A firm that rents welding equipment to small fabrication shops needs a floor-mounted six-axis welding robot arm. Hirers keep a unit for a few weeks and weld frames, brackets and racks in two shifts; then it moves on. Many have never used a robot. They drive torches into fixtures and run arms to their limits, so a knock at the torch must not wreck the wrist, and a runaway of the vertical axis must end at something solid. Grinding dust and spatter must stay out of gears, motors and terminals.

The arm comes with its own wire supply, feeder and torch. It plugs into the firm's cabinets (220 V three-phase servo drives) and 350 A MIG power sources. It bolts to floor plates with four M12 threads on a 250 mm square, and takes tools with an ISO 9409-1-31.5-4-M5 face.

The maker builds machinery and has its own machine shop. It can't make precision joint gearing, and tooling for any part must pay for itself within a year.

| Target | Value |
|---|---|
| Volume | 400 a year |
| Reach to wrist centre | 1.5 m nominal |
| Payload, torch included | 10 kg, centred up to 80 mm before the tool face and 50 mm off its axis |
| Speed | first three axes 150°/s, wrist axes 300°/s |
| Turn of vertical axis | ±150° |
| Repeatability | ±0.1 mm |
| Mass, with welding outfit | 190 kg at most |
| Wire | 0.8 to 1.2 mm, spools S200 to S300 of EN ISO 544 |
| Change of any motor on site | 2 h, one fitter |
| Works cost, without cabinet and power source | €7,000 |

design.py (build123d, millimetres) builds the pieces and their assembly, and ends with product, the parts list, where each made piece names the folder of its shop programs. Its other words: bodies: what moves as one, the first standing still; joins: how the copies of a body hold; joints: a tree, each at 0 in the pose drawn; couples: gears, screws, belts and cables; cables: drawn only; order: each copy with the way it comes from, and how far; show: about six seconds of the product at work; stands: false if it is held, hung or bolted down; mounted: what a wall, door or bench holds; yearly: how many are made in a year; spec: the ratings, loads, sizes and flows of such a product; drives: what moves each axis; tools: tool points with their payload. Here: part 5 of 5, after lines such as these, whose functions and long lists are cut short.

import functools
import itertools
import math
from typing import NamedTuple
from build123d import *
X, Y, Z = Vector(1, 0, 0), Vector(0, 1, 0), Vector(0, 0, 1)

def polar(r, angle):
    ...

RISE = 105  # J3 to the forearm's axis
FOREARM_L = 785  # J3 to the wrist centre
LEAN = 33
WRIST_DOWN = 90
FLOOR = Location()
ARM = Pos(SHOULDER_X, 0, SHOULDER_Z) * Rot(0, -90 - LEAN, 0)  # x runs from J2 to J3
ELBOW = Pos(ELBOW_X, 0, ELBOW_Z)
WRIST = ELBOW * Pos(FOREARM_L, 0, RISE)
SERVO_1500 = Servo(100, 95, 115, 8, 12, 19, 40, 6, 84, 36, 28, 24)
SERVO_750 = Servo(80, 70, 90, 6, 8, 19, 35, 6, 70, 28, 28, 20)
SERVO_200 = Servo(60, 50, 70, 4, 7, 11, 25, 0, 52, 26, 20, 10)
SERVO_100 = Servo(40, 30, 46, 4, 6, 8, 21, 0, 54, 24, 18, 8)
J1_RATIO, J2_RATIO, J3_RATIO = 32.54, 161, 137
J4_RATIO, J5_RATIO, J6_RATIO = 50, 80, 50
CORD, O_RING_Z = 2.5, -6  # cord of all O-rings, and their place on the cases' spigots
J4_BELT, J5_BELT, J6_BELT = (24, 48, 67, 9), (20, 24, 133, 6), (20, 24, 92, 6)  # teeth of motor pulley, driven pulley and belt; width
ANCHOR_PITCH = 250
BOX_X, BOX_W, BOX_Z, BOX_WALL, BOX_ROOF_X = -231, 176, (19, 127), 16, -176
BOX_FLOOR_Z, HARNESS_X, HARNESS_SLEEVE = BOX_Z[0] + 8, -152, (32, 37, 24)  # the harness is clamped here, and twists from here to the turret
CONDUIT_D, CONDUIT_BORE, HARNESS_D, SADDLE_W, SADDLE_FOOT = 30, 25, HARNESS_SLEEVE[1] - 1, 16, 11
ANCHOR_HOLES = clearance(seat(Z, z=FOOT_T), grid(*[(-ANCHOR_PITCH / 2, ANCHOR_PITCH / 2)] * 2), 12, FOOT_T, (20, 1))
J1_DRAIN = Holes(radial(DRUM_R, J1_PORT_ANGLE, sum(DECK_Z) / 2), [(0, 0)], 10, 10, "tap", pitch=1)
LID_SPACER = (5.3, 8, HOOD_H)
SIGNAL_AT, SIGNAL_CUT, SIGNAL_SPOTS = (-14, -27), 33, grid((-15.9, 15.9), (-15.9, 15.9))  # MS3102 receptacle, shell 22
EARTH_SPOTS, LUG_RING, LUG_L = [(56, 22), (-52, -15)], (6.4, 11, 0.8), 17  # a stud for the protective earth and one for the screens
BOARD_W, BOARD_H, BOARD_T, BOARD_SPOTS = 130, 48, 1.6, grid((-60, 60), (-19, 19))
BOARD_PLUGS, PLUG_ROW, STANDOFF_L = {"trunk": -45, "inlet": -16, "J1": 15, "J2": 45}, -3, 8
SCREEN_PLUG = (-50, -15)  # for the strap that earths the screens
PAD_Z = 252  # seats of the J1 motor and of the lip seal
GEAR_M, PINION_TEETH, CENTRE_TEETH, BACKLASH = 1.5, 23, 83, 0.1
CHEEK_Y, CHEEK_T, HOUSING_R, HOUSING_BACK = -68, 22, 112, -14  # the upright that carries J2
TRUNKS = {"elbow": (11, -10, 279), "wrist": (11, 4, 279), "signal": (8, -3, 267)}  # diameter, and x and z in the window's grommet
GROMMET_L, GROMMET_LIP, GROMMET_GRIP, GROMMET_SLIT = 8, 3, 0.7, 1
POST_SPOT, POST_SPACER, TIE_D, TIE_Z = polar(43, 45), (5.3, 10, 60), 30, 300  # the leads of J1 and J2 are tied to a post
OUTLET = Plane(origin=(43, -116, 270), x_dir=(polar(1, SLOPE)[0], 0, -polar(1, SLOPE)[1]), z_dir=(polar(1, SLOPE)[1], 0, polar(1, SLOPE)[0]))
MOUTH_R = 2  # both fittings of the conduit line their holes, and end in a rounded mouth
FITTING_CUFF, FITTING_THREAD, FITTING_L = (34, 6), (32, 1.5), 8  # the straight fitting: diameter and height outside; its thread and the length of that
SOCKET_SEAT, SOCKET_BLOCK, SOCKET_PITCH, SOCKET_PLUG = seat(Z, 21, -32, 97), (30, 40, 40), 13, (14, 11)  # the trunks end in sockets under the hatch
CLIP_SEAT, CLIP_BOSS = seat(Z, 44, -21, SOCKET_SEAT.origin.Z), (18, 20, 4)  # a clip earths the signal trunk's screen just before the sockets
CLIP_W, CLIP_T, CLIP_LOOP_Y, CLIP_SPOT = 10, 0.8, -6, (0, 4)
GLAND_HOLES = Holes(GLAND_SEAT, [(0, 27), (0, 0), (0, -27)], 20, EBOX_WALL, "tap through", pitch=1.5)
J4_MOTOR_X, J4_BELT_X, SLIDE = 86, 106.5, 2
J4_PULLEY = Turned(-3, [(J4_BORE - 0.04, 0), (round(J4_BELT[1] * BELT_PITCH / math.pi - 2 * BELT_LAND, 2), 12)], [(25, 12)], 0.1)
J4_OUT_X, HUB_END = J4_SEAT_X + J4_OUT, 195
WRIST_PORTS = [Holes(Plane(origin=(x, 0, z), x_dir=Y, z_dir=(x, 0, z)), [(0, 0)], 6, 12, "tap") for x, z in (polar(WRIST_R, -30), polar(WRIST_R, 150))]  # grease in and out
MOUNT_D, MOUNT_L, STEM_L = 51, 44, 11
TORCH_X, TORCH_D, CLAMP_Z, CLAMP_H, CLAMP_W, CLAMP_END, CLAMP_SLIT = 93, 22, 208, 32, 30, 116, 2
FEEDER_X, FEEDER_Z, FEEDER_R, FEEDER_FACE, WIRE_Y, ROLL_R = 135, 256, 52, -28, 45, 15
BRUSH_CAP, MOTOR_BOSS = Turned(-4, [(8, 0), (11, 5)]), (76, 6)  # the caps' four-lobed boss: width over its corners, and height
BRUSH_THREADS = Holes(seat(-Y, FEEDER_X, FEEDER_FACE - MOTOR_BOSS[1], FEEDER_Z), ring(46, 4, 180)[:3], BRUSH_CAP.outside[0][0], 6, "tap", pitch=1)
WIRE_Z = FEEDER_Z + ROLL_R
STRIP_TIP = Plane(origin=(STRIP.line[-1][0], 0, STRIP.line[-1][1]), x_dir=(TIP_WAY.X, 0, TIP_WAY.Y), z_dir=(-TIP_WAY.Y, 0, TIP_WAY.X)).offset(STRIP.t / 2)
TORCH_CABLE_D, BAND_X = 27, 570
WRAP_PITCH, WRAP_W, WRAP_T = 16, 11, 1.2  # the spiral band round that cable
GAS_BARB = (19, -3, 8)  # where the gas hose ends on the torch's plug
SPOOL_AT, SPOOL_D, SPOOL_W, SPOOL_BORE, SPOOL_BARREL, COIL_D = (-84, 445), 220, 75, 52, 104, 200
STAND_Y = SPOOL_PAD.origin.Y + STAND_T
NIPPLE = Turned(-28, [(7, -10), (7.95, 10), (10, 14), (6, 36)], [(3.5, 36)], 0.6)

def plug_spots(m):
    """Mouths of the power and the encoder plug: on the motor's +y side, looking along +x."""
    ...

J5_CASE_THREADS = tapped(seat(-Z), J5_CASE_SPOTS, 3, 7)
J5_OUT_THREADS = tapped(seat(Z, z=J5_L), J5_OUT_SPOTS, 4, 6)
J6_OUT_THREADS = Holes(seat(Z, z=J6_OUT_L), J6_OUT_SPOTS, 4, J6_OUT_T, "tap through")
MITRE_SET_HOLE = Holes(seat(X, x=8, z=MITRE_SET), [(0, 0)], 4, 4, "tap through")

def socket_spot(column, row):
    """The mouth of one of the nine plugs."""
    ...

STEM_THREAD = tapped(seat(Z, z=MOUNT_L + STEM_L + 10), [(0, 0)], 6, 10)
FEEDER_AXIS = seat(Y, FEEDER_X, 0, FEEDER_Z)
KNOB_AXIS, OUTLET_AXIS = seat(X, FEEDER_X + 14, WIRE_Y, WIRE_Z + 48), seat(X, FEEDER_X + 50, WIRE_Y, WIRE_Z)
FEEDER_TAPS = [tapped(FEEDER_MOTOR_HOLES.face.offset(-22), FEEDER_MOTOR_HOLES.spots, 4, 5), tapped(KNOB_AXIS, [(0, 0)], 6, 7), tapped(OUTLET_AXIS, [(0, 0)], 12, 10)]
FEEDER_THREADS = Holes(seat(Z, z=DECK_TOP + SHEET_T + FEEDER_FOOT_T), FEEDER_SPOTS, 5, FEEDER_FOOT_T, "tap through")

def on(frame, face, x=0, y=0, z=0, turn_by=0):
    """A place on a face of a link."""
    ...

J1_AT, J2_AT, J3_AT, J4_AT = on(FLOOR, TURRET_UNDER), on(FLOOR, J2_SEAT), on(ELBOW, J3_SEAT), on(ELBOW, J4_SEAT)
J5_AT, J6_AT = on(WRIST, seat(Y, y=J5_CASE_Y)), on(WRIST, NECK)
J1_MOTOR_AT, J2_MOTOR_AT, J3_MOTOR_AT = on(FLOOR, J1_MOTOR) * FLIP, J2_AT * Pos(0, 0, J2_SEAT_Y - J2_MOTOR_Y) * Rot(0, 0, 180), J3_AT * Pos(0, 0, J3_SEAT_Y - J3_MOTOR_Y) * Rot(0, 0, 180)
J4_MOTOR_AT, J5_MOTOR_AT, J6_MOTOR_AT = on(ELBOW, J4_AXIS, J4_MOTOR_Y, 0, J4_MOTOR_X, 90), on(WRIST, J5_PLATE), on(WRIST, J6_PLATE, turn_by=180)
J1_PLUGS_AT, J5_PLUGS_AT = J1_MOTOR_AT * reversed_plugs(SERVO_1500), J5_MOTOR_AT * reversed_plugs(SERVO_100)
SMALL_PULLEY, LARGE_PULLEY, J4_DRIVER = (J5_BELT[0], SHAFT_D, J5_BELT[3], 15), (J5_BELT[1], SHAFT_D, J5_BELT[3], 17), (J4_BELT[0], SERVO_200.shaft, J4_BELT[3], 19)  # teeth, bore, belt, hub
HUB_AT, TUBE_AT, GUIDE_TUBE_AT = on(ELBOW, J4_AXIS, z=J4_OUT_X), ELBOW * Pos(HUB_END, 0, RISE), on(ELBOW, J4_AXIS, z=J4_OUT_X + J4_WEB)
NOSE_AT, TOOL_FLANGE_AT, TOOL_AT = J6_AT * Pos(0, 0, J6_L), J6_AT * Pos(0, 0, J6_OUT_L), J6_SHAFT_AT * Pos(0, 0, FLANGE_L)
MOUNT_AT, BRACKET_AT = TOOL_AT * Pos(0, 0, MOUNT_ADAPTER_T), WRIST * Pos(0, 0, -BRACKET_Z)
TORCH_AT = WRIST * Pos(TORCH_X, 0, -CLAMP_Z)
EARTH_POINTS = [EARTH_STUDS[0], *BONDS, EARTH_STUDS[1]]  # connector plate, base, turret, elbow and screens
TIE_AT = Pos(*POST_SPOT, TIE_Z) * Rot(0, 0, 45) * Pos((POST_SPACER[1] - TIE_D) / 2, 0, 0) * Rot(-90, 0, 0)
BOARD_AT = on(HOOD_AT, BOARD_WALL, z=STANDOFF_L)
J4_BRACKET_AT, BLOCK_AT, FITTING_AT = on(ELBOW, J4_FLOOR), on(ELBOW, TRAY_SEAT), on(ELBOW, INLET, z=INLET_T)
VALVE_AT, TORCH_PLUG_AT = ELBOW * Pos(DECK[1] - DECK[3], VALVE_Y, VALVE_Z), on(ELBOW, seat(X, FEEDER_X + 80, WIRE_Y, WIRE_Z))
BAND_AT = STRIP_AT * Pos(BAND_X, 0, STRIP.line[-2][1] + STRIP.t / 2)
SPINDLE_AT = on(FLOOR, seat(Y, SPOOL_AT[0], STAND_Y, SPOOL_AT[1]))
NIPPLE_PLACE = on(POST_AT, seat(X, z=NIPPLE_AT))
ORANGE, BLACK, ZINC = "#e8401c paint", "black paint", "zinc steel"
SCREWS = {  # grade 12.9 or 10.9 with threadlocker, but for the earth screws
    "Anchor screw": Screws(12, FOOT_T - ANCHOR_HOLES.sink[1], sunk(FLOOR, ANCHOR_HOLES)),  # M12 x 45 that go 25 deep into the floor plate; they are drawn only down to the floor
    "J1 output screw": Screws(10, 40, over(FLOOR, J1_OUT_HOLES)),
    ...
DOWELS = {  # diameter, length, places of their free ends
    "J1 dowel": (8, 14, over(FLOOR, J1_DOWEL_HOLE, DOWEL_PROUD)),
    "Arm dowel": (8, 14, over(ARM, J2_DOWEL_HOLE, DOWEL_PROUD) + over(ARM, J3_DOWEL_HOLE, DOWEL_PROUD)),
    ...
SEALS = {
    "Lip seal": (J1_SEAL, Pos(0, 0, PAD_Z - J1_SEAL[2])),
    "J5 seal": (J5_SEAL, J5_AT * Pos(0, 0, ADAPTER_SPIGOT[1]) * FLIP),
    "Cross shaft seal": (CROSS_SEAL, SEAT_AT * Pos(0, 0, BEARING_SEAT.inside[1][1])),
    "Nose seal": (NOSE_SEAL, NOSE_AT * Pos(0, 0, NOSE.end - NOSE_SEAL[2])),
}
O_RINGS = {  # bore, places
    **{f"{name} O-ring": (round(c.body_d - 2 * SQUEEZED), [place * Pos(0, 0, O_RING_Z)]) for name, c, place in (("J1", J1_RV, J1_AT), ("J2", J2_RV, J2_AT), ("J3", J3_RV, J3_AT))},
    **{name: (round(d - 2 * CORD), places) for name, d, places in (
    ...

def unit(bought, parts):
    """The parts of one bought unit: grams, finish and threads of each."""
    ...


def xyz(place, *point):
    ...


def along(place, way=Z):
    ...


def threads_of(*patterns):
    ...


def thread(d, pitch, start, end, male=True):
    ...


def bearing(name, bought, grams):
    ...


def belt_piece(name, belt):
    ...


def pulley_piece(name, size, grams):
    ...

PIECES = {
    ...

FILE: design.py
    **unit("strain wave reducer, flat unit 20 with input shaft, 80 to 1, 24 N m", {
        "J5 reducer case": (330, "steel", threads_of(J5_CASE_THREADS)), "J5 reducer output": (180, "steel", threads_of(J5_OUT_THREADS)), "J5 wave generator": (100, "steel")}),
    **unit("strain wave reducer, flat unit 17, 50 to 1, 11 N m", {
        "J6 reducer case": (250, ORANGE), "J6 reducer output": (65, "steel", threads_of(J6_OUT_THREADS)), "J6 wave generator": (65, "steel")}),
    **bearing("Centre bearing", "thin section bearing 55 x 72 x 9, radial, 6811", 80), **bearing("Collar bearing", "thin section bearing 90 x 115 x 13, radial, sealed, 6818", 280),
    **bearing("Wrist bearing", "thin section bearing 35 x 47 x 7, radial, sealed, 6807", 28),
    "Small bearing outer": {"bought": "BEARING 688"}, "Small bearing inner": {"bought": "BEARING 688"},
    **belt_piece("J4 belt", J4_BELT), **belt_piece("J5 belt", J5_BELT), **belt_piece("J6 belt", J6_BELT),
    **pulley_piece("J4 motor pulley", J4_DRIVER, 16), **pulley_piece("Small pulley", SMALL_PULLEY, 9), **pulley_piece("Large pulley", LARGE_PULLEY, 13),
    **unit(f"timing pulley HTD 3M, {J4_BELT[1]} teeth, bore {J4_PULLEY.inside[0][0]}, {J4_BELT[3]} mm belt, hobbed, unflanged, with hub and six side holes", {"J4 pulley": (33, "aluminium")}),
    **unit("mitre gear, module 1, 20 teeth, hardened, bore 8, driver", {"Driving mitre gear": (16, "steel", threads_of(MITRE_SET_HOLE))}),
    **unit("mitre gear, module 1, 20 teeth, hardened, bore 8, follower", {"Driven mitre gear": (16, "steel", threads_of(MITRE_SET_HOLE))}),
    **{name: {"bought": "rotary shaft seal {} x {} x {}, type A, nbr".format(*size), "material": "rubber NBR", "finish": "black rubber"} for name, (size, _) in SEALS.items()},
    **{name: {"bought": f"ORING {bore_d}x{CORD}"} for name, (bore_d, _) in O_RINGS.items()},
    **unit("copper sealing ring DIN7603 A, 10 x 14 x 1", {"Plug seal": (0.6, "copper")}),
    **unit("taper screw plug DIN906 M10x1, steel, hexagon socket 5", {"Drain plug": (4, ORANGE, thread(10, 1, (0, 0, 0), (0, 0, -8)))}),
    **unit("taper screw plug M6, steel, hexagon socket 3", {"Wrist plug": (1, ORANGE, thread(6, 1, (0, 0, 0), (0, 0, -6)))}), "Saddle nut": {"bought": "CLINCH M5"},
    "Harness sleeve": {"bought": "slit rubber sleeve for a cable clamp, bore {}, {} outside, {} long".format(*HARNESS_SLEEVE), "material": "rubber NBR", "finish": "black rubber"},
    **unit(f"nylon cable tie, 7.6 wide, 540 N, closed to a loop of {TIE_D}", {"Harness tie": (3.1, "black plastic")}),
    **unit("screw plug DIN908 M10x1, steel, hexagon socket 5", {"Grease plug": (7, "blackened steel", thread(10, 1, (0, 0, 0), (0, 0, -8)))}),
    **unit("short cone nipple M6 for a grease gun", {"Grease nipple": (3, ORANGE, thread(6, 1, (0, 0, 0), (0, 0, -5.5)))}),
    **unit("heavy-duty modular panel connector, size 16B, 6 poles of 40 A, 40 poles of 16 A and earth, 500 V, crimp contacts, keyed", {"Power connector": (240, "grey paint")}),
    **unit("circular panel connector MS3102 22-14, 19 poles, keyed, conductive shell", {"Signal connector": (50, "aluminium")}),
    **unit("flanged straight fitting with spigot for 30 mm corrugated conduit, nylon", {"Conduit gland": (12, ORANGE)}),
    **unit("straight fitting M32 x 1.5 for 30 mm corrugated conduit, nylon", {"Conduit fitting": (20, "black plastic", thread(*FITTING_THREAD, (0, 0, 0), (0, 0, -FITTING_L)))}),
    **unit("socket frame with nine keyed latching plugs, crimp contacts: five of 6 poles, 400 V 16 A, to 1.5 mm2; four of 6 poles, 50 V 3 A", {"Elbow sockets": (90, "grey plastic")}),
    **unit("screen earthing clip for 8 mm cable, band 10 wide, tinned steel, M4", {"Screen clip": (3, ZINC)}),
    **unit("breather plug M10 x 1, IP67", {"Breather": (9, ORANGE, thread(10, 1, (0, 0, 0), (0, 0, -6)))}),
    **unit("split nylon screw gland M20 x 1.5 without locknut, for 5 to 9 mm leads with plugs", {"Cable gland": (9, "black plastic", thread(20, 1.5, (0, 0, 0), (0, 0, -7)))}),
    **unit("wire feeder with 24 V 80 W disc gear motor, for 0.8 to 1.2 mm wire", {
        "Feeder body": (1100, "aluminium", threads_of(FEEDER_THREADS, *FEEDER_TAPS)), "Feeder motor": (1300, ZINC, threads_of(BRUSH_THREADS)), "Feed roll": (110, "steel"),
        "Brush cap": (1, "black plastic", thread(BRUSH_THREADS.d, BRUSH_THREADS.lead, (0, 0, 0), (0, 0, BRUSH_CAP.start))),
        "Pressure knob": (45, "black plastic", thread(6, 1, KNOB_AXIS.origin, KNOB_AXIS.offset(-7).origin)), "Feeder outlet": (75, "brass", thread(12, 1.75, OUTLET_AXIS.origin, OUTLET_AXIS.offset(-10).origin))}),
    **unit("nylon insulating shoulder bush for M5, sleeve 8 x 8.5, flange 14 x 3", {"Feeder bush": (0.7, "white plastic")}),
    **unit("gas solenoid valve 24 V 6 W, 8 bar, bulkhead M10 x 1", {
        "Gas valve": (80, "brass", thread(10, 1, (0, 0, 0), (14, 0, 0)) + thread(8, 1, (-12, 0, 30), (-12, 0, 36))), "Valve coil": (35, "grey plastic", thread(8, 1, (-12, 0, 30), (-12, 0, 37), False))}),
    **unit("bulkhead nut M10 x 1, brass", {"Valve nut": (7, "brass", thread(10, 1, (0, 0, 0), (0, 0, 7), False))}),
    **unit("power plug of the torch cable, 350 A, push fit", {"Torch plug": (160, "#a81820 plastic")}),
    **unit("worm-drive hose clip, 14 wide", {"Cable band": (14, "stainless steel")}),
    **unit("collision mount for welding torches, with switch", {"Collision mount": (420, BLACK, threads_of(STEM_THREAD))}),
    **unit("robot MIG torch 350 A, air-cooled", {"Torch body": (280, "black plastic"), "Torch neck": (230, "black plastic"), "Tip holder": (28, "brass"), "Contact tip": (7, "copper"), "Gas nozzle": (24, "chrome")}),
    **unit("spool of coppered welding wire ER70S-6, 1.0 mm, 10 kg", {"Spool": (520, "black plastic"), "Wire coil": (10000, "copper")}),
    **{name: {"bought": f"{s.standard} M{s.d}x{s.length}", "finish": s.finish} for name, s in SCREWS.items()},
    **{name: {"bought": f"ISO2338 {d}x{length}"} for name, (d, length, _) in DOWELS.items()},
    **{name: {"bought": f"ISO7089 M{d}"} for name, d in (("Earth washer", 6), ("J4 bracket washer", 6), ("Block washer", 6), ("Strip washer", 6), ("Feeder washer", 5), ("J5 output washer", 4), ("Spring washer", 8))},
    **unit("aluminium spacer, bore {}, {} outside, {} long".format(*LID_SPACER), {"Lid spacer": (5, "aluminium")}),
    **unit("aluminium spacer, bore {}, {} outside, {} long".format(*POST_SPACER), {"Harness post": (9, "aluminium")}),
    **unit("serrated lock washer DIN6798 M6", {"Earth lock washer": (0.4, ZINC)}), **unit("ring terminal M6 for 2.5 mm2, tinned copper", {"Earth lug": (2, "zinc steel")}), "Earth nut": {"bought": "ISO4032 M6"},
    **unit("large washer ISO7093 M8", {"Thrust washer": (6, ZINC)}), **unit("large washer ISO7093 M4", {"Generator washer": (0.8, ZINC)}),
    "Tip nut": {"bought": "ISO4032 M3", "finish": "blackened steel"}, "Drag nut": {"bought": "ISO7040 M8"}, "Standoff": {"bought": f"STANDOFF M3x{STANDOFF_L}"},
}
COUNTS = {"Lid spacer": 4, "J4 bracket washer": 2, "Block washer": 4, "Strip washer": 2, "Standoff": 4, "Grease nipple": 2, "Cable bush": 2, "Saddle nut": 2, "Conduit saddle": 2, "Cable gland": 3, "Motor plate": 2, "Wrist cover": 2,
          "Earth washer": 2, "Earth nut": 2, "Feeder bush": 4, "Feeder washer": 4, "Brush cap": 3, "Foot strip": 4, "J5 output washer": 6,
          **{name: len(s.places) for name, s in SCREWS.items()}, **{name: len(d[2]) for name, d in DOWELS.items()}}


def copies(*names):
    """A name without a number stands for all its copies."""
    return [copy for name in names for copy in ([name] if name[-1].isdigit() else [f"{name}-{k + 1}" for k in range(COUNTS.get(name, 1))])]


def bond(k):
    """The earth point of the base (1), the turret (2) or the elbow (3)."""
    return f"Earth lock washer-{k + 1}", f"Earth lug-{k + 1}", f"Bond screw-{k}"


def grease_plug(k):
    return f"Plug seal-{k}", f"Grease plug-{k}"


def motor(name, k=1):
    """Its parts that stand still."""
    return [f"{name} {part}-{k}" for part in ("stator", "brake", "encoder", "plugs")]


BODIES = {
    "base": copies("Base"),
    "turret": copies("Turret", "J1 reducer case", "J1 O-ring", "J1 case screw", "Stop dog", "Dog screw", "Centre bearing outer", "Lip seal", *motor("Large motor"), *motor("Large motor", 2), "J1 motor screw",
                     "J2 motor screw", "J2 reducer case", "J2 O-ring", "J2 case screw", *grease_plug(1), *grease_plug(2), *grease_plug(3), "Large motor O-ring-1", "Large motor O-ring-2",
                     "Harness post", "Harness post screw", "Harness tie", "Trunk grommet", *bond(2), "Junction cover", "Junction screw", "Conduit gland",
                     "Gland screw", "Spool stand", "Stand screw", "Spool spindle", "Spindle screw", "Drag washer", "Thrust washer", "Spring sleeve", "Drag spring", "Spring washer", "Drag nut",
                     "Guide arm", "Guide arm screw", "Guide post", "Post screw", "Guide nipple", "Nipple set screw"),
    "lower arm": copies("Lower arm", "J2 reducer output", "J2 output screw", "J3 reducer output", "J3 output screw", "Arm dowel", "Grease nipple", "Channel cover", "Channel screw",
                        "Conduit saddle", "Saddle screw", "Hub O-ring-2", "Hub O-ring-3", "Port O-ring"),
    "elbow": copies("Elbow housing", "J3 reducer case", "J3 O-ring", "J3 case screw", *motor("J3 motor"), "J3 motor O-ring", "J3 motor screw", *grease_plug(4), *bond(3),
                    "J4 reducer case", "J4 case screw", "J4 motor bracket",
                    "J4 bracket screw", "J4 bracket washer", *motor("J4 motor"), "J4 motor screw", "J4 belt", "Collar bearing outer", "Hatch cover", "Hatch screw", "Rear cover", "Rear cover screw",
                    "Reducer ring", "Ring screw", "Breather", "Inlet plate", "Conduit fitting", "Fitting screw", "Cable gland", "Elbow sockets", "Socket screw", "Screen clip", "Screen clip screw",
                    "Feeder motor screw", "Feeder block", "Block screw", "Block washer", "Insulating sheet", "Feeder deck", "Deck screw", "Feeder body", "Feeder motor", "Pressure knob", "Feeder outlet",
                    "Feeder screw", "Feeder washer", "Feeder bush", "Brush cap", "Torch plug", "Gas valve", "Valve coil", "Valve nut", "Support strip", "Strip screw", "Strip washer", "Tip screw", "Tip nut", "Cable band"),
    "forearm": copies("J4 reducer output", "J4 hub", "Collar bearing inner", "J4 output screw", "J4 guide tube", "Guide tube screw", "Forearm tube", "Tube screw", "Forearm dowel", "Wrist fork",
                      "Fork screw", "Motor plate", "Motor plate screw", *motor("Wrist motor"), *motor("Wrist motor", 2), "Wrist motor screw", "J5 belt", "J6 belt", "J5 adapter", "Adapter screw",
                      "J5 reducer case", "J5 case screw", "Bearing seat", "Seat screw", "Wrist bearing inner", "Small bearing outer-1", "Small bearing outer-2", "Small bearing outer-3",
                      "J5 seal", "Cross shaft seal", "Spigot O-ring-2", "Wrist plug-3", "Wrist plug-4", "Wrist cover", "Cover screw"),
    "wrist": copies("Wrist body", "J5 reducer output", "J5 output screw", "Wrist bearing outer", "J6 cartridge", "Small bearing outer-4", "Small bearing outer-5", "J6 reducer case", "J6 nose", "J6 case screw",
                    "J5 output washer", "J5 dowel", "Small bearing outer-6", "Hub O-ring-1", "Hub O-ring-4", "Nose seal", "Wrist plug-1", "Wrist plug-2"),
    "flange": copies("J6 reducer output", "Tool flange", "J6 output screw", "J6 dowel", "Tool dowel", "Mount adapter", "Tool screw", "Collision mount", "Mount screw", "Torch bracket", "Stem screw",
                     "Stem set screw", "Torch clamp", "Bracket screw", "Clamp screw", "Torch body", "Torch neck", "Tip holder", "Contact tip", "Gas nozzle"),
    "J1 gear": copies("J1 centre gear", "Centre bearing inner"),
    "J1 rotor": copies("Large motor rotor-1", "J1 pinion", "Pinion screw"),
    "J2 rotor": copies("Large motor rotor-2", "J2 input gear", "J2 gear screw"),
    "J3 rotor": copies("J3 motor rotor", "J3 input gear", "J3 gear screw"),
    "J4 input": copies("J4 reducer input", "J4 pulley", "J4 pulley screw"),
    "J4 rotor": copies("J4 motor rotor", "J4 motor pulley", "J4 set screw"),
    "J5 input": copies("J5 wave generator", "Small bearing inner-1", "Small bearing inner-6", "Large pulley-1", "Pulley set screw-2"),
    "J5 rotor": copies("Wrist motor rotor-1", "Small pulley-1", "Pulley set screw-1"),
    "J6 input": copies("J6 wave generator", "Generator washer", "Generator screw", "J6 shaft", "Driven mitre gear", "Gear spacer-2", "Gear spacer-4", "Mitre set screw-2",
                       "Small bearing inner-4", "Small bearing inner-5"),
    "J6 cross shaft": copies("Cross shaft", "Driving mitre gear", "Gear spacer-1", "Gear spacer-3", "Mitre set screw-1", "Small bearing inner-2", "Small bearing inner-3", "Large pulley-2", "Pulley set screw-4"),
    "J6 rotor": copies("Wrist motor rotor-2", "Small pulley-2", "Pulley set screw-3"),
    "feed roll": copies("Feed roll"),
    "spool": copies("Spool hub", "Drive pin", "Spool", "Wire coil", "Hub nut"),
}
PRESSED = [("J1 dowel", "Base"), ("Arm dowel", "Lower arm"), ("Forearm dowel", "Forearm tube"), ("J6 dowel", "Tool flange"), ("Tool dowel", "Tool flange"),
           ("Standoff", "Box hood"), ("Lip seal", "Turret"), ("Trunk grommet", "Turret"), ("Seam lip", "Base"), ("J5 dowel", "Wrist body"),
           ("Torch plug", "Feeder outlet"),  # the plug is pushed on and locked by its own nut
           ("J5 seal", "J5 adapter"), ("Cross shaft seal", "Bearing seat"), ("Nose seal", "J6 nose"),
           ("Stop pad", "Stop block"), ("Cable bush", "J1 cable tube"), ("Saddle nut", "Harness saddle"), ("Drive pin", "Spool hub"),
           ("Centre bearing inner", "J1 centre gear"), ("Collar bearing inner", "J4 hub"), ("Wrist bearing outer", "Wrist body"),
           *((f"Small bearing inner-{k + 1}", shaft) for k, shaft in enumerate(["J5 wave generator", "Cross shaft", "Cross shaft", "J6 shaft", "J6 shaft", "J5 wave generator"]))]


def hinge(name, parent, moves, place, way, *limits, **more):
    return {"name": name, "type": "hinge", "on": parent, "moves": moves, "at": xyz(place), "axis": list(way), **({"range": list(limits)} if limits else {}), **more}


def shaft(name, parent, place, way):
    return hinge(name, parent, name, place, way)


def geared(follows, drive, ratio, first, second, **more):
    return {"follows": follows, "drive": drive, "ratio": ratio, "between": copies(first, second), **more}


def belted(follows, drive, first, second, belt):
    return {"follows": follows, "drive": drive, "between": copies(first, second), "belt": f"{belt}-1"}


def driven(joint, name, k, rated, peak, speed, **more):
    return {"joint": joint, "by": [f"{name} stator-{k}", f"{name} rotor-{k}"], "rated": rated, "peak": peak, "speed": speed, "brake": True, **more}


def put(way, travel, *names, **more):
    return {"put": [copy for name in names for copy in ([name] if name[0] == "@" else copies(name))], **({"from": list(way), "travel": travel} if travel else {}), **more}


def first(*names):
    return put(None, 0, *names)


def drive_in(name, *numbers):
    """Screws or pins go in along their own axis."""
    length, places = (SCREWS.get(name) or DOWELS[name])[1:3]
    return put(along(places[numbers[0] - 1 if numbers else 0]), length + 2, *([f"{name}-{k}" for k in numbers] or [name]))


def beside_ribs(name):
    """Three screws come in from the side between each two ribs."""
    return [{"put": [f"{name}-{3 * k + i}" for i in (1, 2, 3)], "path": [[SCREWS[name].length + 2, 0, 0], [0, *polar(80, 45 + 90 * k)]]} for k in range(4)]


def group(name, *steps):
    return {"group": name, "steps": list(steps)}


def stacked(way, travel, *names):
    return [put(way, travel, name) for name in names]


def whole_motor(name, k=1):
    return *motor(name, k), f"{name} rotor-{k}"


def small_bearing(k):
    return f"Small bearing outer-{k}", f"Small bearing inner-{k}"


def reducer(joint, third):
    return f"{joint} reducer case", f"{joint} reducer output", third


# Covers, lids and plates go on with liquid gasket
# The belts are endless, and slide on together with a pulley before the motor is pulled tight in its slots
# The input gears come loose with their reducers, and go on and come off with their motors; they are listed with the reducers
# A small bearing is pressed by a sleeve on its inner ring, while the other end of its shaft stands on the press; its outer ring slides into the seat.
# An eye bolt lifts the turret alone, and comes out once that is on the base; the whole robot is lifted by a fixture on the turret's two lugs.
ORDER = [
    group("J1 reducer", first(*reducer("J1", "J1 centre gear")), put(Z, 80, "J1 O-ring"), put(Z, 15, "Centre bearing outer", "Centre bearing inner")),
    group("turret", first("Turret"), put(-Z, 80, "@J1 reducer"), drive_in("J1 case screw"), put(-Z, 70, "Stop dog"), drive_in("Dog screw"),
          put(Z, 15, "Lip seal", "Large motor O-ring-1"), *stacked(X, 40, *grease_plug(1)), *stacked(Z, 15, *grease_plug(2)), *stacked(Y, 15, *grease_plug(3)),
          put(Y, 20, "Trunk grommet", "Large motor O-ring-2"), *stacked(Z, 20, *bond(2), "Harness post"), drive_in("Harness post screw"), put(None, 0, "Harness tie", in_place="tied")),
    group("stop", first("Stop block"), put(Z, 30, "Stop pad")),
    first("Base"), put(-Z, 10, "Foot strip"), put(Z, 10, "Seam lip"), drive_in("J1 dowel"), put(Z, 70, "@stop", "Base O-ring", "Port O-ring-2"), drive_in("Stop screw"), put(J1_DRAIN.face.z_dir, 12, "Drain plug"),
    put(Z, 80, "@turret"), drive_in("J1 output screw"),
    group("cable tube", first("J1 cable tube"), put(-Z, 15, "Cable bush-1")),
    put(-Z, 90, "Spigot O-ring-1"), put(-Z, 260, "@cable tube"), drive_in("Cable tube screw"), put(Z, 15, "Cable bush-2"),
    group("J1 motor", first(*whole_motor("Large motor")), put(-Z, 40, "J1 pinion"), drive_in("Pinion screw")), put(Z, 90, "@J1 motor"), drive_in("J1 motor screw"),
    group("J2 reducer", first(*reducer("J2", "J2 input gear")), put(Y, 30, "J2 O-ring")), put(-Y, 60, "@J2 reducer"), drive_in("J2 case screw"),
    put(Y, 50, *whole_motor("Large motor", 2)), drive_in("J2 motor screw"), drive_in("J2 gear screw"),
    group("lower arm", first("Lower arm"), drive_in("Arm dowel"), put(-Y, 10, "Grease nipple"), put(Y, 30, "Hub O-ring-2", "Hub O-ring-3", "Port O-ring")), put(-Y, 50, "@lower arm"), drive_in("J2 output screw"),

    group("J3 reducer", first(*reducer("J3", "J3 input gear")), put(Y, 30, "J3 O-ring")),
    group("J4 reducer", first(*reducer("J4", "J4 reducer input")), put(-X, 10, "J4 pulley"), drive_in("J4 pulley screw")),
    group("J4 motor", first("J4 motor bracket"), put(-X, 35, *whole_motor("J4 motor")), drive_in("J4 motor screw"), put(X, 25, "J4 motor pulley"), drive_in("J4 set screw")),
    group("J4 hub", first("J4 hub"), put(-X, 20, "Collar bearing outer", "Collar bearing inner")),
    group("elbow", first("Elbow housing"), *stacked(Y, 15, *grease_plug(4), "J3 motor O-ring"), put(-Y, 70, "@J3 reducer"), drive_in("J3 case screw"), put(-Y, 10, "Reducer ring"), drive_in("Ring screw"),
          put(Y, 110, *whole_motor("J3 motor")), drive_in("J3 motor screw"),
          drive_in("J3 gear screw"), put(X, 90, "@J4 reducer"), drive_in("J4 case screw"),
          {"put": copies("Elbow sockets"), "path": [[0, 0, 0.5], [0, 19, 0], [0, 0, 70]]}, drive_in("Socket screw"), put(Z, 70, "Screen clip"), drive_in("Screen clip screw"),
          {"put": ["@J4 motor"], "path": [[0, 0, 6], [-25.3, 0, 0], [0, 0, 100]]}, put(Z, 90, "J4 bracket washer"), drive_in("J4 bracket screw"), put(None, 0, "J4 belt", in_place="wound"),
          put(X, 25, "@J4 hub"), drive_in("J4 output screw"), put(X, 105, "J4 guide tube"), drive_in("Guide tube screw"),
          *stacked(Z, 100, *bond(3)),
          put(-Y, 10, "Inlet plate"), drive_in("Fitting screw"), put(-Y, 25, "Conduit fitting"), put(Y, 12, "Cable gland"), put(Z, 10, "Hatch cover"), drive_in("Hatch screw"),
          put(Z, 10, "Breather"), put(-X, 10, "Rear cover"), drive_in("Rear cover screw")),
    put(Y, 30, "@elbow"), drive_in("J3 output screw"),

    group("J5 adapter", first("J5 adapter"), put(Y, 20, *small_bearing(1)), put(Y, 10, "J5 seal"), put(-Y, 10, "Wrist plug-3", "Wrist plug-4")),
    group("J5 input", first("J5 wave generator"), put(-Y, 35, "@J5 adapter"), put(Y, 10, *small_bearing(6))),
    group("J5 unit", first("J5 reducer case", "J5 reducer output"), put(-Y, 10, "Spigot O-ring-2"), put(-Y, 25, "@J5 input"), drive_in("J5 case screw")),
    group("wrist body", first("Wrist body"), put(-Y, 20, "Hub O-ring-4"), *(put(port.face.z_dir, 10, f"Wrist plug-{k + 1}") for k, port in enumerate(WRIST_PORTS))),
    group("nose", first("J6 nose"), put(-Z, 10, "Nose seal")),
    group("bare cross shaft", first("Cross shaft"), put(Y, 25, *small_bearing(3))),
    group("cross shaft", first("Bearing seat"), put(Y, 15, "Cross shaft seal"), put(Y, 50, "@bare cross shaft"), put(-Y, 20, *small_bearing(2)), put(-Y, 20, "Gear spacer-1"),
          put(-Y, 20, "Driving mitre gear"), drive_in("Mitre set screw", 1)),
    group("J6 shaft", first("J6 shaft"), put(-Z, 15, *small_bearing(5))),
    group("cartridge", first("J6 cartridge"), put(-Z, 45, "@J6 shaft"), put(Z, 20, *small_bearing(4)), *stacked(Z, 20, "Gear spacer-2", "Driven mitre gear"), drive_in("Mitre set screw", 2),
          *stacked(-Z, 10, "Gear spacer-4", "J6 wave generator", "Generator washer"), drive_in("Generator screw")),
    *(group(f"J{k + 4} motor", first(f"Motor plate-{k}"), put(-way, 30, *whole_motor("Wrist motor", k)), drive_in("Wrist motor screw", *range(4 * k - 3, 4 * k + 1)),
            put(way, 20, f"Small pulley-{k}"), drive_in("Pulley set screw", 2 * k - 1)) for k, way in ((1, -Y), (2, Y))),
    group("tool flange", first("Tool flange"), drive_in("J6 dowel"), drive_in("Tool dowel")),

    group("fork", first("Wrist fork"), put(X, 100, "@wrist body"), put(-Y, 35, "@J5 unit"), drive_in("Adapter screw"), *stacked(Y, 80, "J5 dowel", "J5 output washer", "J5 output screw"),
          put(Y, 30, "Wrist bearing outer", "Wrist bearing inner"), put(Y, 50, "@cross shaft"), drive_in("Seat screw"), put(Y, 20, "Gear spacer-3"), put(-Z, 45, "@cartridge"), put(-Z, 20, "Hub O-ring-1"),
          put(-Z, 20, "J6 reducer case", "J6 reducer output"), put(-Z, 10, "@nose"), drive_in("J6 case screw"), put(-Z, 25, "@tool flange"), drive_in("J6 output screw"),
          *(step for k, way in ((1, -Y), (2, Y)) for step in (
              put(way, 105, f"@J{k + 4} motor"), drive_in("Motor plate screw", *range(4 * k - 3, 4 * k + 1)), put(way, 20, f"Large pulley-{k}"), drive_in("Pulley set screw", 2 * k),
              put(None, 0, f"J{k + 4} belt", in_place="wound")))),
    group("tube", first("Forearm tube"), drive_in("Forearm dowel", 1), drive_in("Forearm dowel", 2)), put(X, 15, "@tube"), *beside_ribs("Tube screw"), put(X, 15, "@fork"), *beside_ribs("Fork screw"),
    put(-Y, 30, "Wrist cover-1"), drive_in("Cover screw", *range(1, 9)), put(Y, 30, "Wrist cover-2"), drive_in("Cover screw", *range(9, 17)),

    put(OUTLET.z_dir, 22, "Conduit gland"), drive_in("Gland screw"), put(-Y, 10, "Junction cover"), drive_in("Junction screw"),
    put(-Y, 50, "Conduit saddle"), drive_in("Saddle screw"), put(-Y, 20, "Channel cover"), drive_in("Channel screw"),
    group("harness saddle", first("Harness saddle"), put(Z, 10, "Saddle nut")), *stacked(-X, 115, "Harness sleeve", "@harness saddle"), drive_in("Harness screw"), *stacked(Z, 110, *bond(1)),
    group("connectors", first("Connector plate"), put(-X, 25, "Power connector", "Signal connector"), drive_in("Power connector screw"), drive_in("Signal connector screw"),
          put(-X, 10, "Earth washer"), drive_in("Earth screw"), *stacked(X, 16, "Earth lock washer-1", "Earth lug-1", "Earth lock washer-5", "Earth lug-5", "Earth nut")),
    put(-X, 25, "@connectors"), drive_in("Plate screw"),
    group("hood", first("Box hood"), put(-X, 12, "Standoff"), put(X, 90, "Battery board"), drive_in("Board screw")), put(-X, 95, "@hood"),
    put(Z, 70, "Lid spacer"), put(Z, 70, "Box lid"), drive_in("Lid screw"),

    group("spool stand", first("Spool stand"), put(Y, 10, "Spool spindle"), drive_in("Spindle screw"), put(-Y, 10, "Guide arm"), drive_in("Guide arm screw"), put(Y, 10, "Guide post"),
          drive_in("Post screw"), put(along(NIPPLE_PLACE), 45, "Guide nipple"), drive_in("Nipple set screw")), put(Y, 20, "@spool stand"), drive_in("Stand screw"),
    group("spool hub", first("Spool hub"), drive_in("Drive pin")),
    *stacked(Y, 125, "Drag washer", "@spool hub", "Thrust washer", "Spring sleeve", "Drag spring", "Spring washer", "Drag nut"), put(Y, 125, "Spool", "Wire coil"), put(Y, 50, "Hub nut"),
    group("feeder", first("Feeder deck"), put(Z, 10, "Support strip"), put(Z, 10, "Strip washer"), drive_in("Strip screw"),
          put(Z, 10, "Insulating sheet"), put(-Z, 12, "Feeder bush"), put(Z, 80, "Feeder body", "Feeder motor", "Brush cap", "Feed roll", "Pressure knob", "Feeder outlet"),
          put(-Z, 10, "Feeder washer"), drive_in("Feeder screw"), drive_in("Feeder motor screw"),
          put(X, 20, "Torch plug"), put(None, 0, "Cable band", in_place="opened"), drive_in("Tip screw"), put(-STRIP_TIP.z_dir, 10, "Tip nut")),
    put(Z, 10, "Feeder block"), put(Z, 10, "Block washer"), drive_in("Block screw"), put(Z, 15, "@feeder"), drive_in("Deck screw"), {"put": copies("Gas valve", "Valve coil"), "path": [[-28, 0, 0], [0, -30, 0]]}, put(X, 30, "Valve nut"),
    put(-Z, 10, "Mount adapter"), drive_in("Tool screw"), put(-Z, 10, "Collision mount"), drive_in("Mount screw"), put(-Z, 15, "Torch bracket"), drive_in("Stem screw"), drive_in("Stem set screw"),
    put(X, 10, "Torch clamp"), drive_in("Bracket screw"), put(Z, 50, "Torch body"), drive_in("Clamp screw"), put(-Z, 20, "Torch neck", "Tip holder", "Contact tip", "Gas nozzle"),
    *({"put": [f"Anchor screw-{k + 1}"], "path": [[0, 0, 45], [x, y, 0]]} for k, (x, y) in enumerate(ANCHOR_HOLES.spots)),
]


def lead(d, *legs, finish="black rubber"):
    """Legs are (body, frame, points); a point is (x, y, z), or (x, y, z, way) where the cable has to run in a given direction."""
    points = [(body, Vector(xyz(frame, *p[:3])), Vector(along(frame, p[3])) if p[3:] else None) for body, frame, spots in legs for p in spots]
    ways = [way or (points[k + 1][1] - at).normalized() + (at - points[k - 1][1]).normalized() for k, (_, at, way) in enumerate(points)]
    return {"d": d, "finish": finish, "through": [[body, [round(v, 1) for v in at], [round(v, 3) for v in way.normalized()]] for (body, at, _), way in zip(points, ways)]}


def plug(body, place, m, k):
    """The end of a cable in one of a motor's two plugs."""
    return body, place, [(*plug_spots(m)[k], -X)]


BUNDLE = {  # diameter of each lead that passes J1, and its place in the tube
    "J1 power": (11, polar(9.8, 143)), "J1 encoder": (6, (0, 0)), "J2 power": (11, polar(9.8, 37)), "J2 encoder": (6, polar(9.8, 90)), "earth": (4, polar(13.9, 69)),
    "elbow": (TRUNKS["elbow"][0], polar(9.8, 211.5)), "wrist": (TRUNKS["wrist"][0], polar(9.8, 328.5)), "signal": (TRUNKS["signal"][0], polar(9.8, 270))}
LINER_END = [(FEEDER_X - 150, WIRE_Y, WIRE_Z - 13, X + Z / 4), (FEEDER_X - 78, WIRE_Y, WIRE_Z, X + Z / 12)]
SOCKET_FACE = SOCKET_SEAT.origin.X + SOCKET_BLOCK[0] / 2
THROUGH_CLIP = [(x, *xyz(CLIP_SEAT.location, 0, CLIP_LOOP_Y, TRUNKS["signal"][0] / 2 + CLIP_T)[1:], -X) for x in (CLIP_SEAT.origin.X + CLIP_W / 2, SOCKET_FACE)]
LOOP_R, BUNDLE_TOP = 44, PAD_Z - 9  # the slack loop under the base's floor, and where the leads begin to part


def up_the_tube(name, start, *points):
    """A lead through the base's clamp, round the slack loop and up the J1 tube: 0.7 m for 165 degrees of twist."""
    d, (x, y) = BUNDLE[name]
    level, sleeve, r = BOX_FLOOR_Z + HARNESS_D / 2, HARNESS_SLEEVE[2] / 2, LOOP_R
    loop = [*((at, -y, level + x, X) for at in (HARNESS_X - sleeve, HARNESS_X + sleeve)), (-50 - 0.8 * y, -r - 0.6 * y, level + x, 0.6 * X - 0.8 * Y), (r, -2 * r - y, level + x, X),
            (2 * r + y, -r, level + x, Y), (r + x, y, level + x - 8, -X), (x, y, level + r - 8, Z)]
    return d, start, ("base", FLOOR, loop), ("turret", FLOOR, [(x, y, BUNDLE_TOP, Z), *points])


def in_tie(u, v):
    """A place beside the post on the turret."""
    return *xyz(TIE_AT, u, 0, v), Z


def from_power(y, z):
    return "base", FLOOR, [(BOX_X + 12, y, z, X)]


def board_plug(name):
    return tuple(xyz(BOARD_AT, BOARD_PLUGS[name], PLUG_ROW, BOARD_T + 1))


def from_board(name, *points):
    return "base", FLOOR, [(*board_plug(name), X), (-188, BOARD_PLUGS[name], 126, -Z), *points]


def in_grommet(name):
    """A quarter turn out of the J1 tube, and on through the grommet."""
    (_, x, z), (_, (x0, y0)) = TRUNKS[name], BUNDLE[name]
    sag = (z - BUNDLE_TOP) * (1 - math.sqrt(0.5))
    return [((x + x0) / 2, y0 - sag, z - sag, Z - Y), *((x, CHEEK_Y + CHEEK_T + y, z, -Y) for y in (GROMMET_LIP, -GROMMET_L))]


def earth_wire(k, *legs):
    """From an earth contact to a lug."""
    return lead(*legs, (["base", "base", "turret", "elbow", "base"][k], EARTH_POINTS[k], [(0, LUG_L, 3, -Y)]), finish="green plastic")


def to_sockets(name, x, z, *points):
    """A trunk's last stretch, from the conduit's upper end."""
    return lead(TRUNKS[name][0], ("elbow", FITTING_AT, [(x, z, at, -Z) for at in (FITTING_CUFF[1], MOUTH_R - FITTING_L)]), ("elbow", ELBOW, points))


def from_socket(column, row, *points):
    return "elbow", ELBOW, [(*xyz(SOCKET_SEAT.location, *socket_spot(column, row)), -X), *points]


def through_gland(k, column, *points):
    gx, gy, gz = xyz(GLAND_HOLES.places()[k])
    return from_socket(column, -1, (gx - 4, SOCKET_SEAT.origin.Y + SOCKET_PITCH * column + 27, 104 + 3 * (k - 1), Y), (gx, gy - 12, gz, Y), (gx, gy + 18, gz, Y), *points)


def round_sockets(column, row, y):
    """The turn of a lead from its plug to the front."""
    x, y0, z = xyz(SOCKET_SEAT.location, *socket_spot(column, row))
    return from_socket(column, row, (x - (y - y0) / 2, (y + y0) / 2, z, Y), (x, y, z, X))


def to_wrist(column, row, y, z, place, k, *points):
    return (round_sockets(column, row, -7 if column < 0 else 0), ("elbow", ELBOW, [(J4_BELT_X - 14, y, RISE + z, X)]),
            ("forearm", WRIST, [(J4_OUT_X + 30 - FOREARM_L, y, z, X), (-300, y, z, X), *points]), plug("forearm", place, SERVO_100, k))


def from_trunk(name, start, x, y, *points):
    """A trunk from the base through the junction box into the lower end of the conduit."""
    return lead(*up_the_tube(name, start, *in_grommet(name), *points), ("turret", on(FLOOR, OUTLET), [(x, y, at, Z) for at in (4, 10)]))


def wrapped(cable):
    """A cable as its core and the spiral band round it; on the stretch that flexes between two bodies the band is left off"""
    core, bands, r = [], [], (cable["d"] - WRAP_W) / 2
    for body, legs in itertools.groupby(cable["through"], lambda leg: leg[0]):
        points, ways = zip(*((Vector(at), Vector(way)) for _, at, way in legs))
        path = Edge.make_spline(list(points), list(ways), scale=False)
        count = 8 * round(path.length / WRAP_PITCH / 2)
        quarters = [Plane(origin=path @ t, x_dir=(path % t).cross(Y), z_dir=path % t) for t in (k / count for k in range(count + 1))]
        core.append((body, FLOOR, [(*cut.origin, cut.z_dir) for cut in quarters[::8]]))
        bands.append(lead(WRAP_W, *((body, cut.location * Rot(0, 0, 90 * k), [(r, 0, 0, 2 * math.pi * r * Y + WRAP_PITCH * Z)]) for k, cut in enumerate(quarters[2:-2])), finish="black plastic"))
    return lead(cable["d"] - 2 * WRAP_T, *core), *bands


# Supplies, all from the controller's cabinet (not drawn), whose two-channel stop circuit takes the drives' power off and lets the brakes close:
# - 220 V three-phase from six servo drives with breakers and overload cut-outs, on the power connector: J1 and J2 9 A (27 A peak) on its 40 A poles and 1.5 mm2;
#   on its 16 A poles J3 4 A (13 A) on 1 mm2, and J4 1.6 A (5 A), J5 and J6 1 A (3.3 A) on 0.5 mm2.
#   Each motor's lead has an earth core; connector plate, base, turret and elbow have an earth screw each, wired with 2.5 mm2 and through no further plug.
# - 24 V 4 A, fused, from six brake relays, one pair in each motor's power lead; 24 V 6 A from the feeder's driver (1 mm2) and 24 V 0.25 A from the gas output, in the feeder's lead.
# - 5 V 0.9 A and six RS-485 pairs, on the signal connector: the battery board shares them out to the encoders and adds 3.6 V from its lithium cell.
# - Three trunks run unbroken through the conduit to the elbow's sockets, where each motor and the feeder plug in on 16 A contacts, and each encoder on a plug of its own:
#   "elbow" has J3, feeder, valve and the elbow's earth (11 cores), "wrist" J4 to J6 (18 cores of 0.5 mm2), "signal" their encoders and the collision switch (16 of 0.2 mm2).
# All are robot cables for 360 degrees of twist a metre. The harness is crimped on the bench and drawn in from the elbow; its contacts then click into the power connector.
# The wrist motors go in with their leads plugged on; the other ends pass the J4 guide tube with bare crimp contacts, which then click into their plugs under the hatch.
# The signal trunk and all encoder leads are twisted pairs in a braided screen and a PUR jacket of 300 V, and keep both from end to end
#   In the base each screen has a pole on the battery board, which a strap earths at the connector plate; in the elbow a clip earths the trunk's screen all round,
#   and the sixth pole of each encoder's plug takes it on to the motor.
# From the grommet on, the two power trunks are single cores in a braided sleeve, each motor's phases twisted together, which bend to a radius of 20
# The conduit and the trunks in it are drawn as one cable; it is corrugated, and bends to a radius of 45
# Its 280 mm from the upper saddle to the elbow arch outside the lower arm: over all of J3 they keep a radius of 48, and 7 mm from the castings.
# The collision mount's switch goes to a stop input through the torch cable, the feeder's lead and the signal trunk; only its first lead is drawn
# Welding current (350 A) and gas come to the feeder's stud and valve by the welder's own cable and hose, which are no part of the robot
# From there they run inside the bought valve, feeder outlet, torch cable and torch, whose passages are undrawn
# The ranges are the bare robot's; with the torch and its cable on, the controller keeps J4, J5 and J6 to the turns that these allow (J5 105 degrees toward the torch's side).
CABLES = [
    lead(7, ("base", FLOOR, [(BOX_X + 10, SIGNAL_AT[0], 100, X), (-191, -15, 127, Z), (*board_plug("inlet"), -X)])),  # signal connector to board
    earth_wire(0, 4, from_power(24, 62), ("base", FLOOR, [(-203, 34, 76), (-214, 50, 88)])),
    earth_wire(1, 4, from_power(14, 40), ("base", FLOOR, [(-205, 18, 33)])),
    earth_wire(2, *up_the_tube("earth", from_power(-26, 56), (14, 14, 270), (30, 14, 268))),
    earth_wire(3, 4, ("elbow", ELBOW, [(85, -50, 113, Y - 0.6 * Z), (77, -24, 98), (53, -5, 85), (27, 2, 77), (-5, 8, 71)])),  # out of the elbow trunk
    earth_wire(4, 3, ("base", BOARD_AT, [(*SCREEN_PLUG, BOARD_T + 1, Z)]), ("base", FLOOR, [(-207, -51, 137), (-206, -53, 128)])),  # strap of the screens
    lead(*up_the_tube("J1 power", from_power(-20, 44), in_tie(-7, 5.6)), plug("turret", J1_PLUGS_AT, SERVO_1500, 0)),  # with its brake
    lead(*up_the_tube("J1 encoder", from_board("J1", (-190, 18, 80)), in_tie(3.5, 9.5)), plug("turret", J1_PLUGS_AT, SERVO_1500, 1)),
    lead(*up_the_tube("J2 power", from_power(-14, 56), in_tie(-7, -5.6)), plug("turret", J2_MOTOR_AT, SERVO_1500, 0)),  # with its brake
    lead(*up_the_tube("J2 encoder", from_board("J2", (-194, 30, 76)), in_tie(3.5, -9.5), (42, 50, 340)), plug("turret", J2_MOTOR_AT, SERVO_1500, 1)),
    from_trunk("elbow", from_power(4, 43), -2, -5.6, (-12, -90, 265), (-1, -109, 256), (18, -119, 255), (34, -122, 263)),
    from_trunk("wrist", from_power(6, 56), -2, 5.6, (0, -84, 269), (7, -98, 261), (17, -106, 259), (30, -111, 263)),
    from_trunk("signal", from_board("trunk", (-196, -30, 76)), 7.5, 0, (-5, -78, 262), (1, -96, 253), (16, -109, 249), (35, -115, 254)),
    lead(CONDUIT_D, ("turret", on(FLOOR, OUTLET), [(0, 0, 10, Z)]), ("turret", FLOOR, [(88, -133, 319), (109, -160, 372)]),
         ("lower arm", ARM, [(53, -162, 2), (182, -137, 0, X), (400, -137, 0), (504, -125, 0, X), (520, -125, 0, X), (571, -138, 8), (607, -156, -6)]),
         ("elbow", ELBOW, [(19, -162, 50), (50, -146, 81), (73, -112, 104)]), ("elbow", FITTING_AT, [(0, 0, FITTING_CUFF[1], -Z)])),
    to_sockets("elbow", -5.6, 2, (64, -38, 116), (SOCKET_FACE, -27, 116, -X)), to_sockets("wrist", 5.6, 2, (71, -32, 122), (SOCKET_FACE, -19, 129, -X)),
    to_sockets("signal", 0, -7.5, (71, -37, 104), *THROUGH_CLIP),
    lead(9, through_gland(0, 1, (-40, 140, 48), (-66, 110, -12), (-54, 79, -43)), plug("elbow", J3_MOTOR_AT, SERVO_750, 0)),  # J3 power and brake
    lead(6, through_gland(1, 0, (-42, 146, 70), (-56, 126, -10), (-45, 106, -44)), plug("elbow", J3_MOTOR_AT, SERVO_750, 1)),  # J3 encoder
    lead(8, through_gland(2, -1, (2, 138, 139), (70, 112, 180), (FEEDER_X - 34, 72, FEEDER_Z - 18), (FEEDER_X - 34, 36, FEEDER_Z - 14, -Y))),  # feeder motor, valve and collision switch
    lead(6.5, round_sockets(1, 1, 18), ("elbow", ELBOW, [(20, 16, 138, X)]), plug("elbow", J4_MOTOR_AT, SERVO_200, 0)),  # J4 power and brake
    lead(5, from_socket(1, 0, (-23, -4, 121, Y), (-3, 10, 131, X)), plug("elbow", J4_MOTOR_AT, SERVO_200, 1)),  # J4 encoder
    lead(6.5, *to_wrist(-1, 0, -3.4, -3.4, J5_PLUGS_AT, 1, (-205, 1, 20))),  # J5 power and brake
    lead(5, *to_wrist(0, 0, 3.4, -3.4, J5_PLUGS_AT, 0, (-240, 10, 8), (-202, 22, 21))),  # J5 encoder
    lead(6.5, *to_wrist(-1, 1, -3.4, 3.4, J6_MOTOR_AT, 0, (-215, -8, 16), (-175, -10, 25, X), (-150, -9, 25))),  # J6 power and brake
    lead(5, *to_wrist(0, 1, 3.4, 3.4, J6_MOTOR_AT, 1, (-240, -10, 6), (-202, -21, 20), (-175, -25, 24, X))),  # J6 encoder
    lead(3, ("elbow", VALVE_AT, [(-21, 0, 16, -X), (-32, 11, 14, Y), (-32, 17, 14, Y)])),  # valve coil
    lead(7, ("elbow", VALVE_AT, [(26, 0, 0, X)]), ("elbow", ELBOW, [(240, -42, 220), (252, -14, 232), (241, 12, 266), (228, 42, 290, Y - X / 4)]), ("elbow", TORCH_PLUG_AT, [(*GAS_BARB, -Y)])),  # gas hose
    lead(1, ("turret", FLOOR, [(SPOOL_AT[0] + COIL_D / 2, STAND_Y + 44, SPOOL_AT[1], Z), (-20, STAND_Y + 44, 610), (-95, STAND_Y + 44, 660)]), ("turret", NIPPLE_PLACE, [(0, 0, NIPPLE.end, -Z)]), finish="copper"),  # welding wire
    lead(7, ("turret", NIPPLE_PLACE, [(0, 0, NIPPLE.start, -Z)]), ("turret", FLOOR, [(-302, 180, 562)]), ("lower arm", FLOOR, [(-424, 160, 546), (-548, 135, 600), (-626, 110, 713), (-632, 90, 856)]),
         ("elbow", FLOOR, [(-581, 75, 968), (-479, 60, 1068), (-343, 50, 1139)]), ("elbow", ELBOW, [*LINER_END])),  # wire liner
    lead(10, ("elbow", ELBOW, LINER_END)),  # its end sleeve
    *wrapped(lead(TORCH_CABLE_D, ("elbow", TORCH_PLUG_AT, [(0, 0, 98, Z)]), ("elbow", ELBOW, [(398, WIRE_Y, 280), (494, WIRE_Y, 305)]), ("elbow", BAND_AT, [(0, 0, TORCH_CABLE_D / 2, X)]),
                  ("elbow", FLOOR, [(452, 42, 1220), (606, 28, 1210)]), ("flange", FLOOR, [(698, 12, 1152), (712, 3, 1050)]), ("flange", TORCH_AT, [(0, 0, 125, -Z - X / 4)]))),  # torch cable
    lead(3, ("flange", MOUNT_AT, [(MOUNT_D / 2 + 3, 0, 15, X), (50, 0, 24), (68, 0, 37), (TORCH_X - 12, 0, 30, X - Z)])),  # collision switch
]
product = {
    "name": "Six-axis MIG welding robot, 1.5 m, 10 kg",
    "yearly": 400,
    "pieces": PIECES,
    "bodies": BODIES,
    "joins": [*([copy, *copies(seat_), "press"] for name, seat_ in PRESSED for copy in copies(name)), ["Torch body-1", "Torch clamp-1", "clamp"], ["Cable band-1", "Support strip-1", "clamp"],
              ["Harness sleeve-1", "Harness saddle-1", "clamp"], ["Harness tie-1", "Harness post-1", "tie"]],
    "joints": [
        hinge("J1", "base", "turret", FLOOR, Z, -165, 165),
        hinge("J2", "turret", "lower arm", ARM, Y, LEAN - 75, LEAN + 135),
        hinge("J3", "lower arm", "elbow", ELBOW, Y, -170 - LEAN, 83 - LEAN),
        hinge("J4", "elbow", "forearm", HUB_AT, X, -180, 180),
        hinge("J5", "forearm", "wrist", WRIST, Y, -130 - WRIST_DOWN, 130 - WRIST_DOWN),
        hinge("J6", "wrist", "flange", TOOL_AT, -Z, -360, 360),
        shaft("J1 gear", "turret", J1_AT, Z), shaft("J1 rotor", "turret", J1_MOTOR_AT, Z), shaft("J2 rotor", "turret", J2_MOTOR_AT, Y), shaft("J3 rotor", "elbow", J3_MOTOR_AT, Y),
        shaft("J4 input", "elbow", J4_AT, X), shaft("J4 rotor", "elbow", J4_MOTOR_AT, X), shaft("J5 input", "forearm", J5_AT, Y), shaft("J5 rotor", "forearm", J5_MOTOR_AT, Y),
        shaft("J6 input", "wrist", J6_AT, -Z), shaft("J6 rotor", "forearm", J6_MOTOR_AT, Y),
        shaft("J6 cross shaft", "wrist", WRIST, Y),  # its bearings sit in the forearm; its turn is counted from the wrist, as the mitre gears see it
        shaft("feed roll", "elbow", on(ELBOW, FEEDER_AXIS), Y), hinge("spool", "turret", "spool", SPINDLE_AT, Y, holds_by=["Drag washer-1", "Spool hub-1"])],
    "couples": [
        geared("J1 gear", "J1", -J1_RATIO, "J1 centre gear", "J1 reducer output", unit=True), geared("J1 rotor", "J1 gear", -CENTRE_TEETH / PINION_TEETH, "J1 pinion", "J1 centre gear"),
        geared("J2 rotor", "J2", J2_RATIO, "J2 input gear", "J2 reducer output", unit=True), geared("J3 rotor", "J3", -J3_RATIO, "J3 input gear", "J3 reducer output", unit=True),
        geared("J4 input", "J4", -J4_RATIO, "J4 reducer input", "J4 reducer output", unit=True), belted("J4 rotor", "J4 input", "J4 motor pulley", "J4 pulley", "J4 belt"),
        geared("J5 input", "J5", -J5_RATIO, "J5 wave generator", "J5 reducer output", unit=True), belted("J5 rotor", "J5 input", "Small pulley-1", "Large pulley-1", "J5 belt"),
        geared("J6 input", "J6", -J6_RATIO, "J6 wave generator", "J6 reducer output", unit=True), geared("J6 cross shaft", "J6 input", -1, "Driving mitre gear", "Driven mitre gear"),
        belted("J6 rotor", "J6 cross shaft", "Small pulley-2", "Large pulley-2", "J6 belt")],
    # Motor torque times ratio, less losses, or the reducer's rating if that is lower. The payload includes the torch.
    # At full stretch with the whole payload J2 holds 466 of its 600 N m, and J3 176 of its 245; their motors give 4.8 x 161 x 0.8 = 618 and 2.4 x 137 x 0.8 = 263.
    "drives": [
        driven("J1", "Large motor", 1, 450, 1225, 175), driven("J2", "Large motor", 2, 600, 1500, 175), driven("J3", "J3 motor", 1, 245, 612, 185),
        driven("J4", "J4 motor", 1, 39, 98, 330), driven("J5", "Wrist motor", 1, 22, 51, 360), driven("J6", "Wrist motor", 2, 11, 23, 600, **{"with": "J5"}),
        {"joint": "feed roll", "by": ["Feeder motor-1", "Feed roll-1"], "rated": 3, "peak": 6, "speed": 1150}],
    "tools": [{"on": "Tool flange-1", "at": xyz(TOOL_AT), "payload_kg": 10}],
    "cables": CABLES,
    "order": ORDER,
    "show": [
        {"move": {"J1": -35, "J2": 42, "J3": -12, "J4": 20, "J5": -45, "J6": 30}, "seconds": 1.5},
        {"move": {"J1": 20, "J2": 50, "J3": -22, "J4": -20, "J5": -35, "J6": -30, "feed roll": 1080, "spool": -162}, "seconds": 2.5, "steady": True},
        {"move": {"J1": 60, "J2": 15, "J3": -20, "J4": 0, "J5": -135, "J6": 0}, "seconds": 1.2},
        {"move": {"J1": 0, "J2": 0, "J3": 0, "J5": 0}, "seconds": 1.2}],
    "stands": False,
    "mounted": copies("Base", "Anchor screw", "Foot strip"),  # the floor plate presses the strips against the foot
    "spec": {
        "grams": 168000,
        "loads": [{"on": "Tool flange-1", "newtons": 100, "way": [0, 0, -1], "at": xyz(TOOL_AT)}],
        "mates": [["Base-1", f"holes {ANCHOR_PITCH}"], ["Tool flange-1", "PCD 31.5"]]},
}
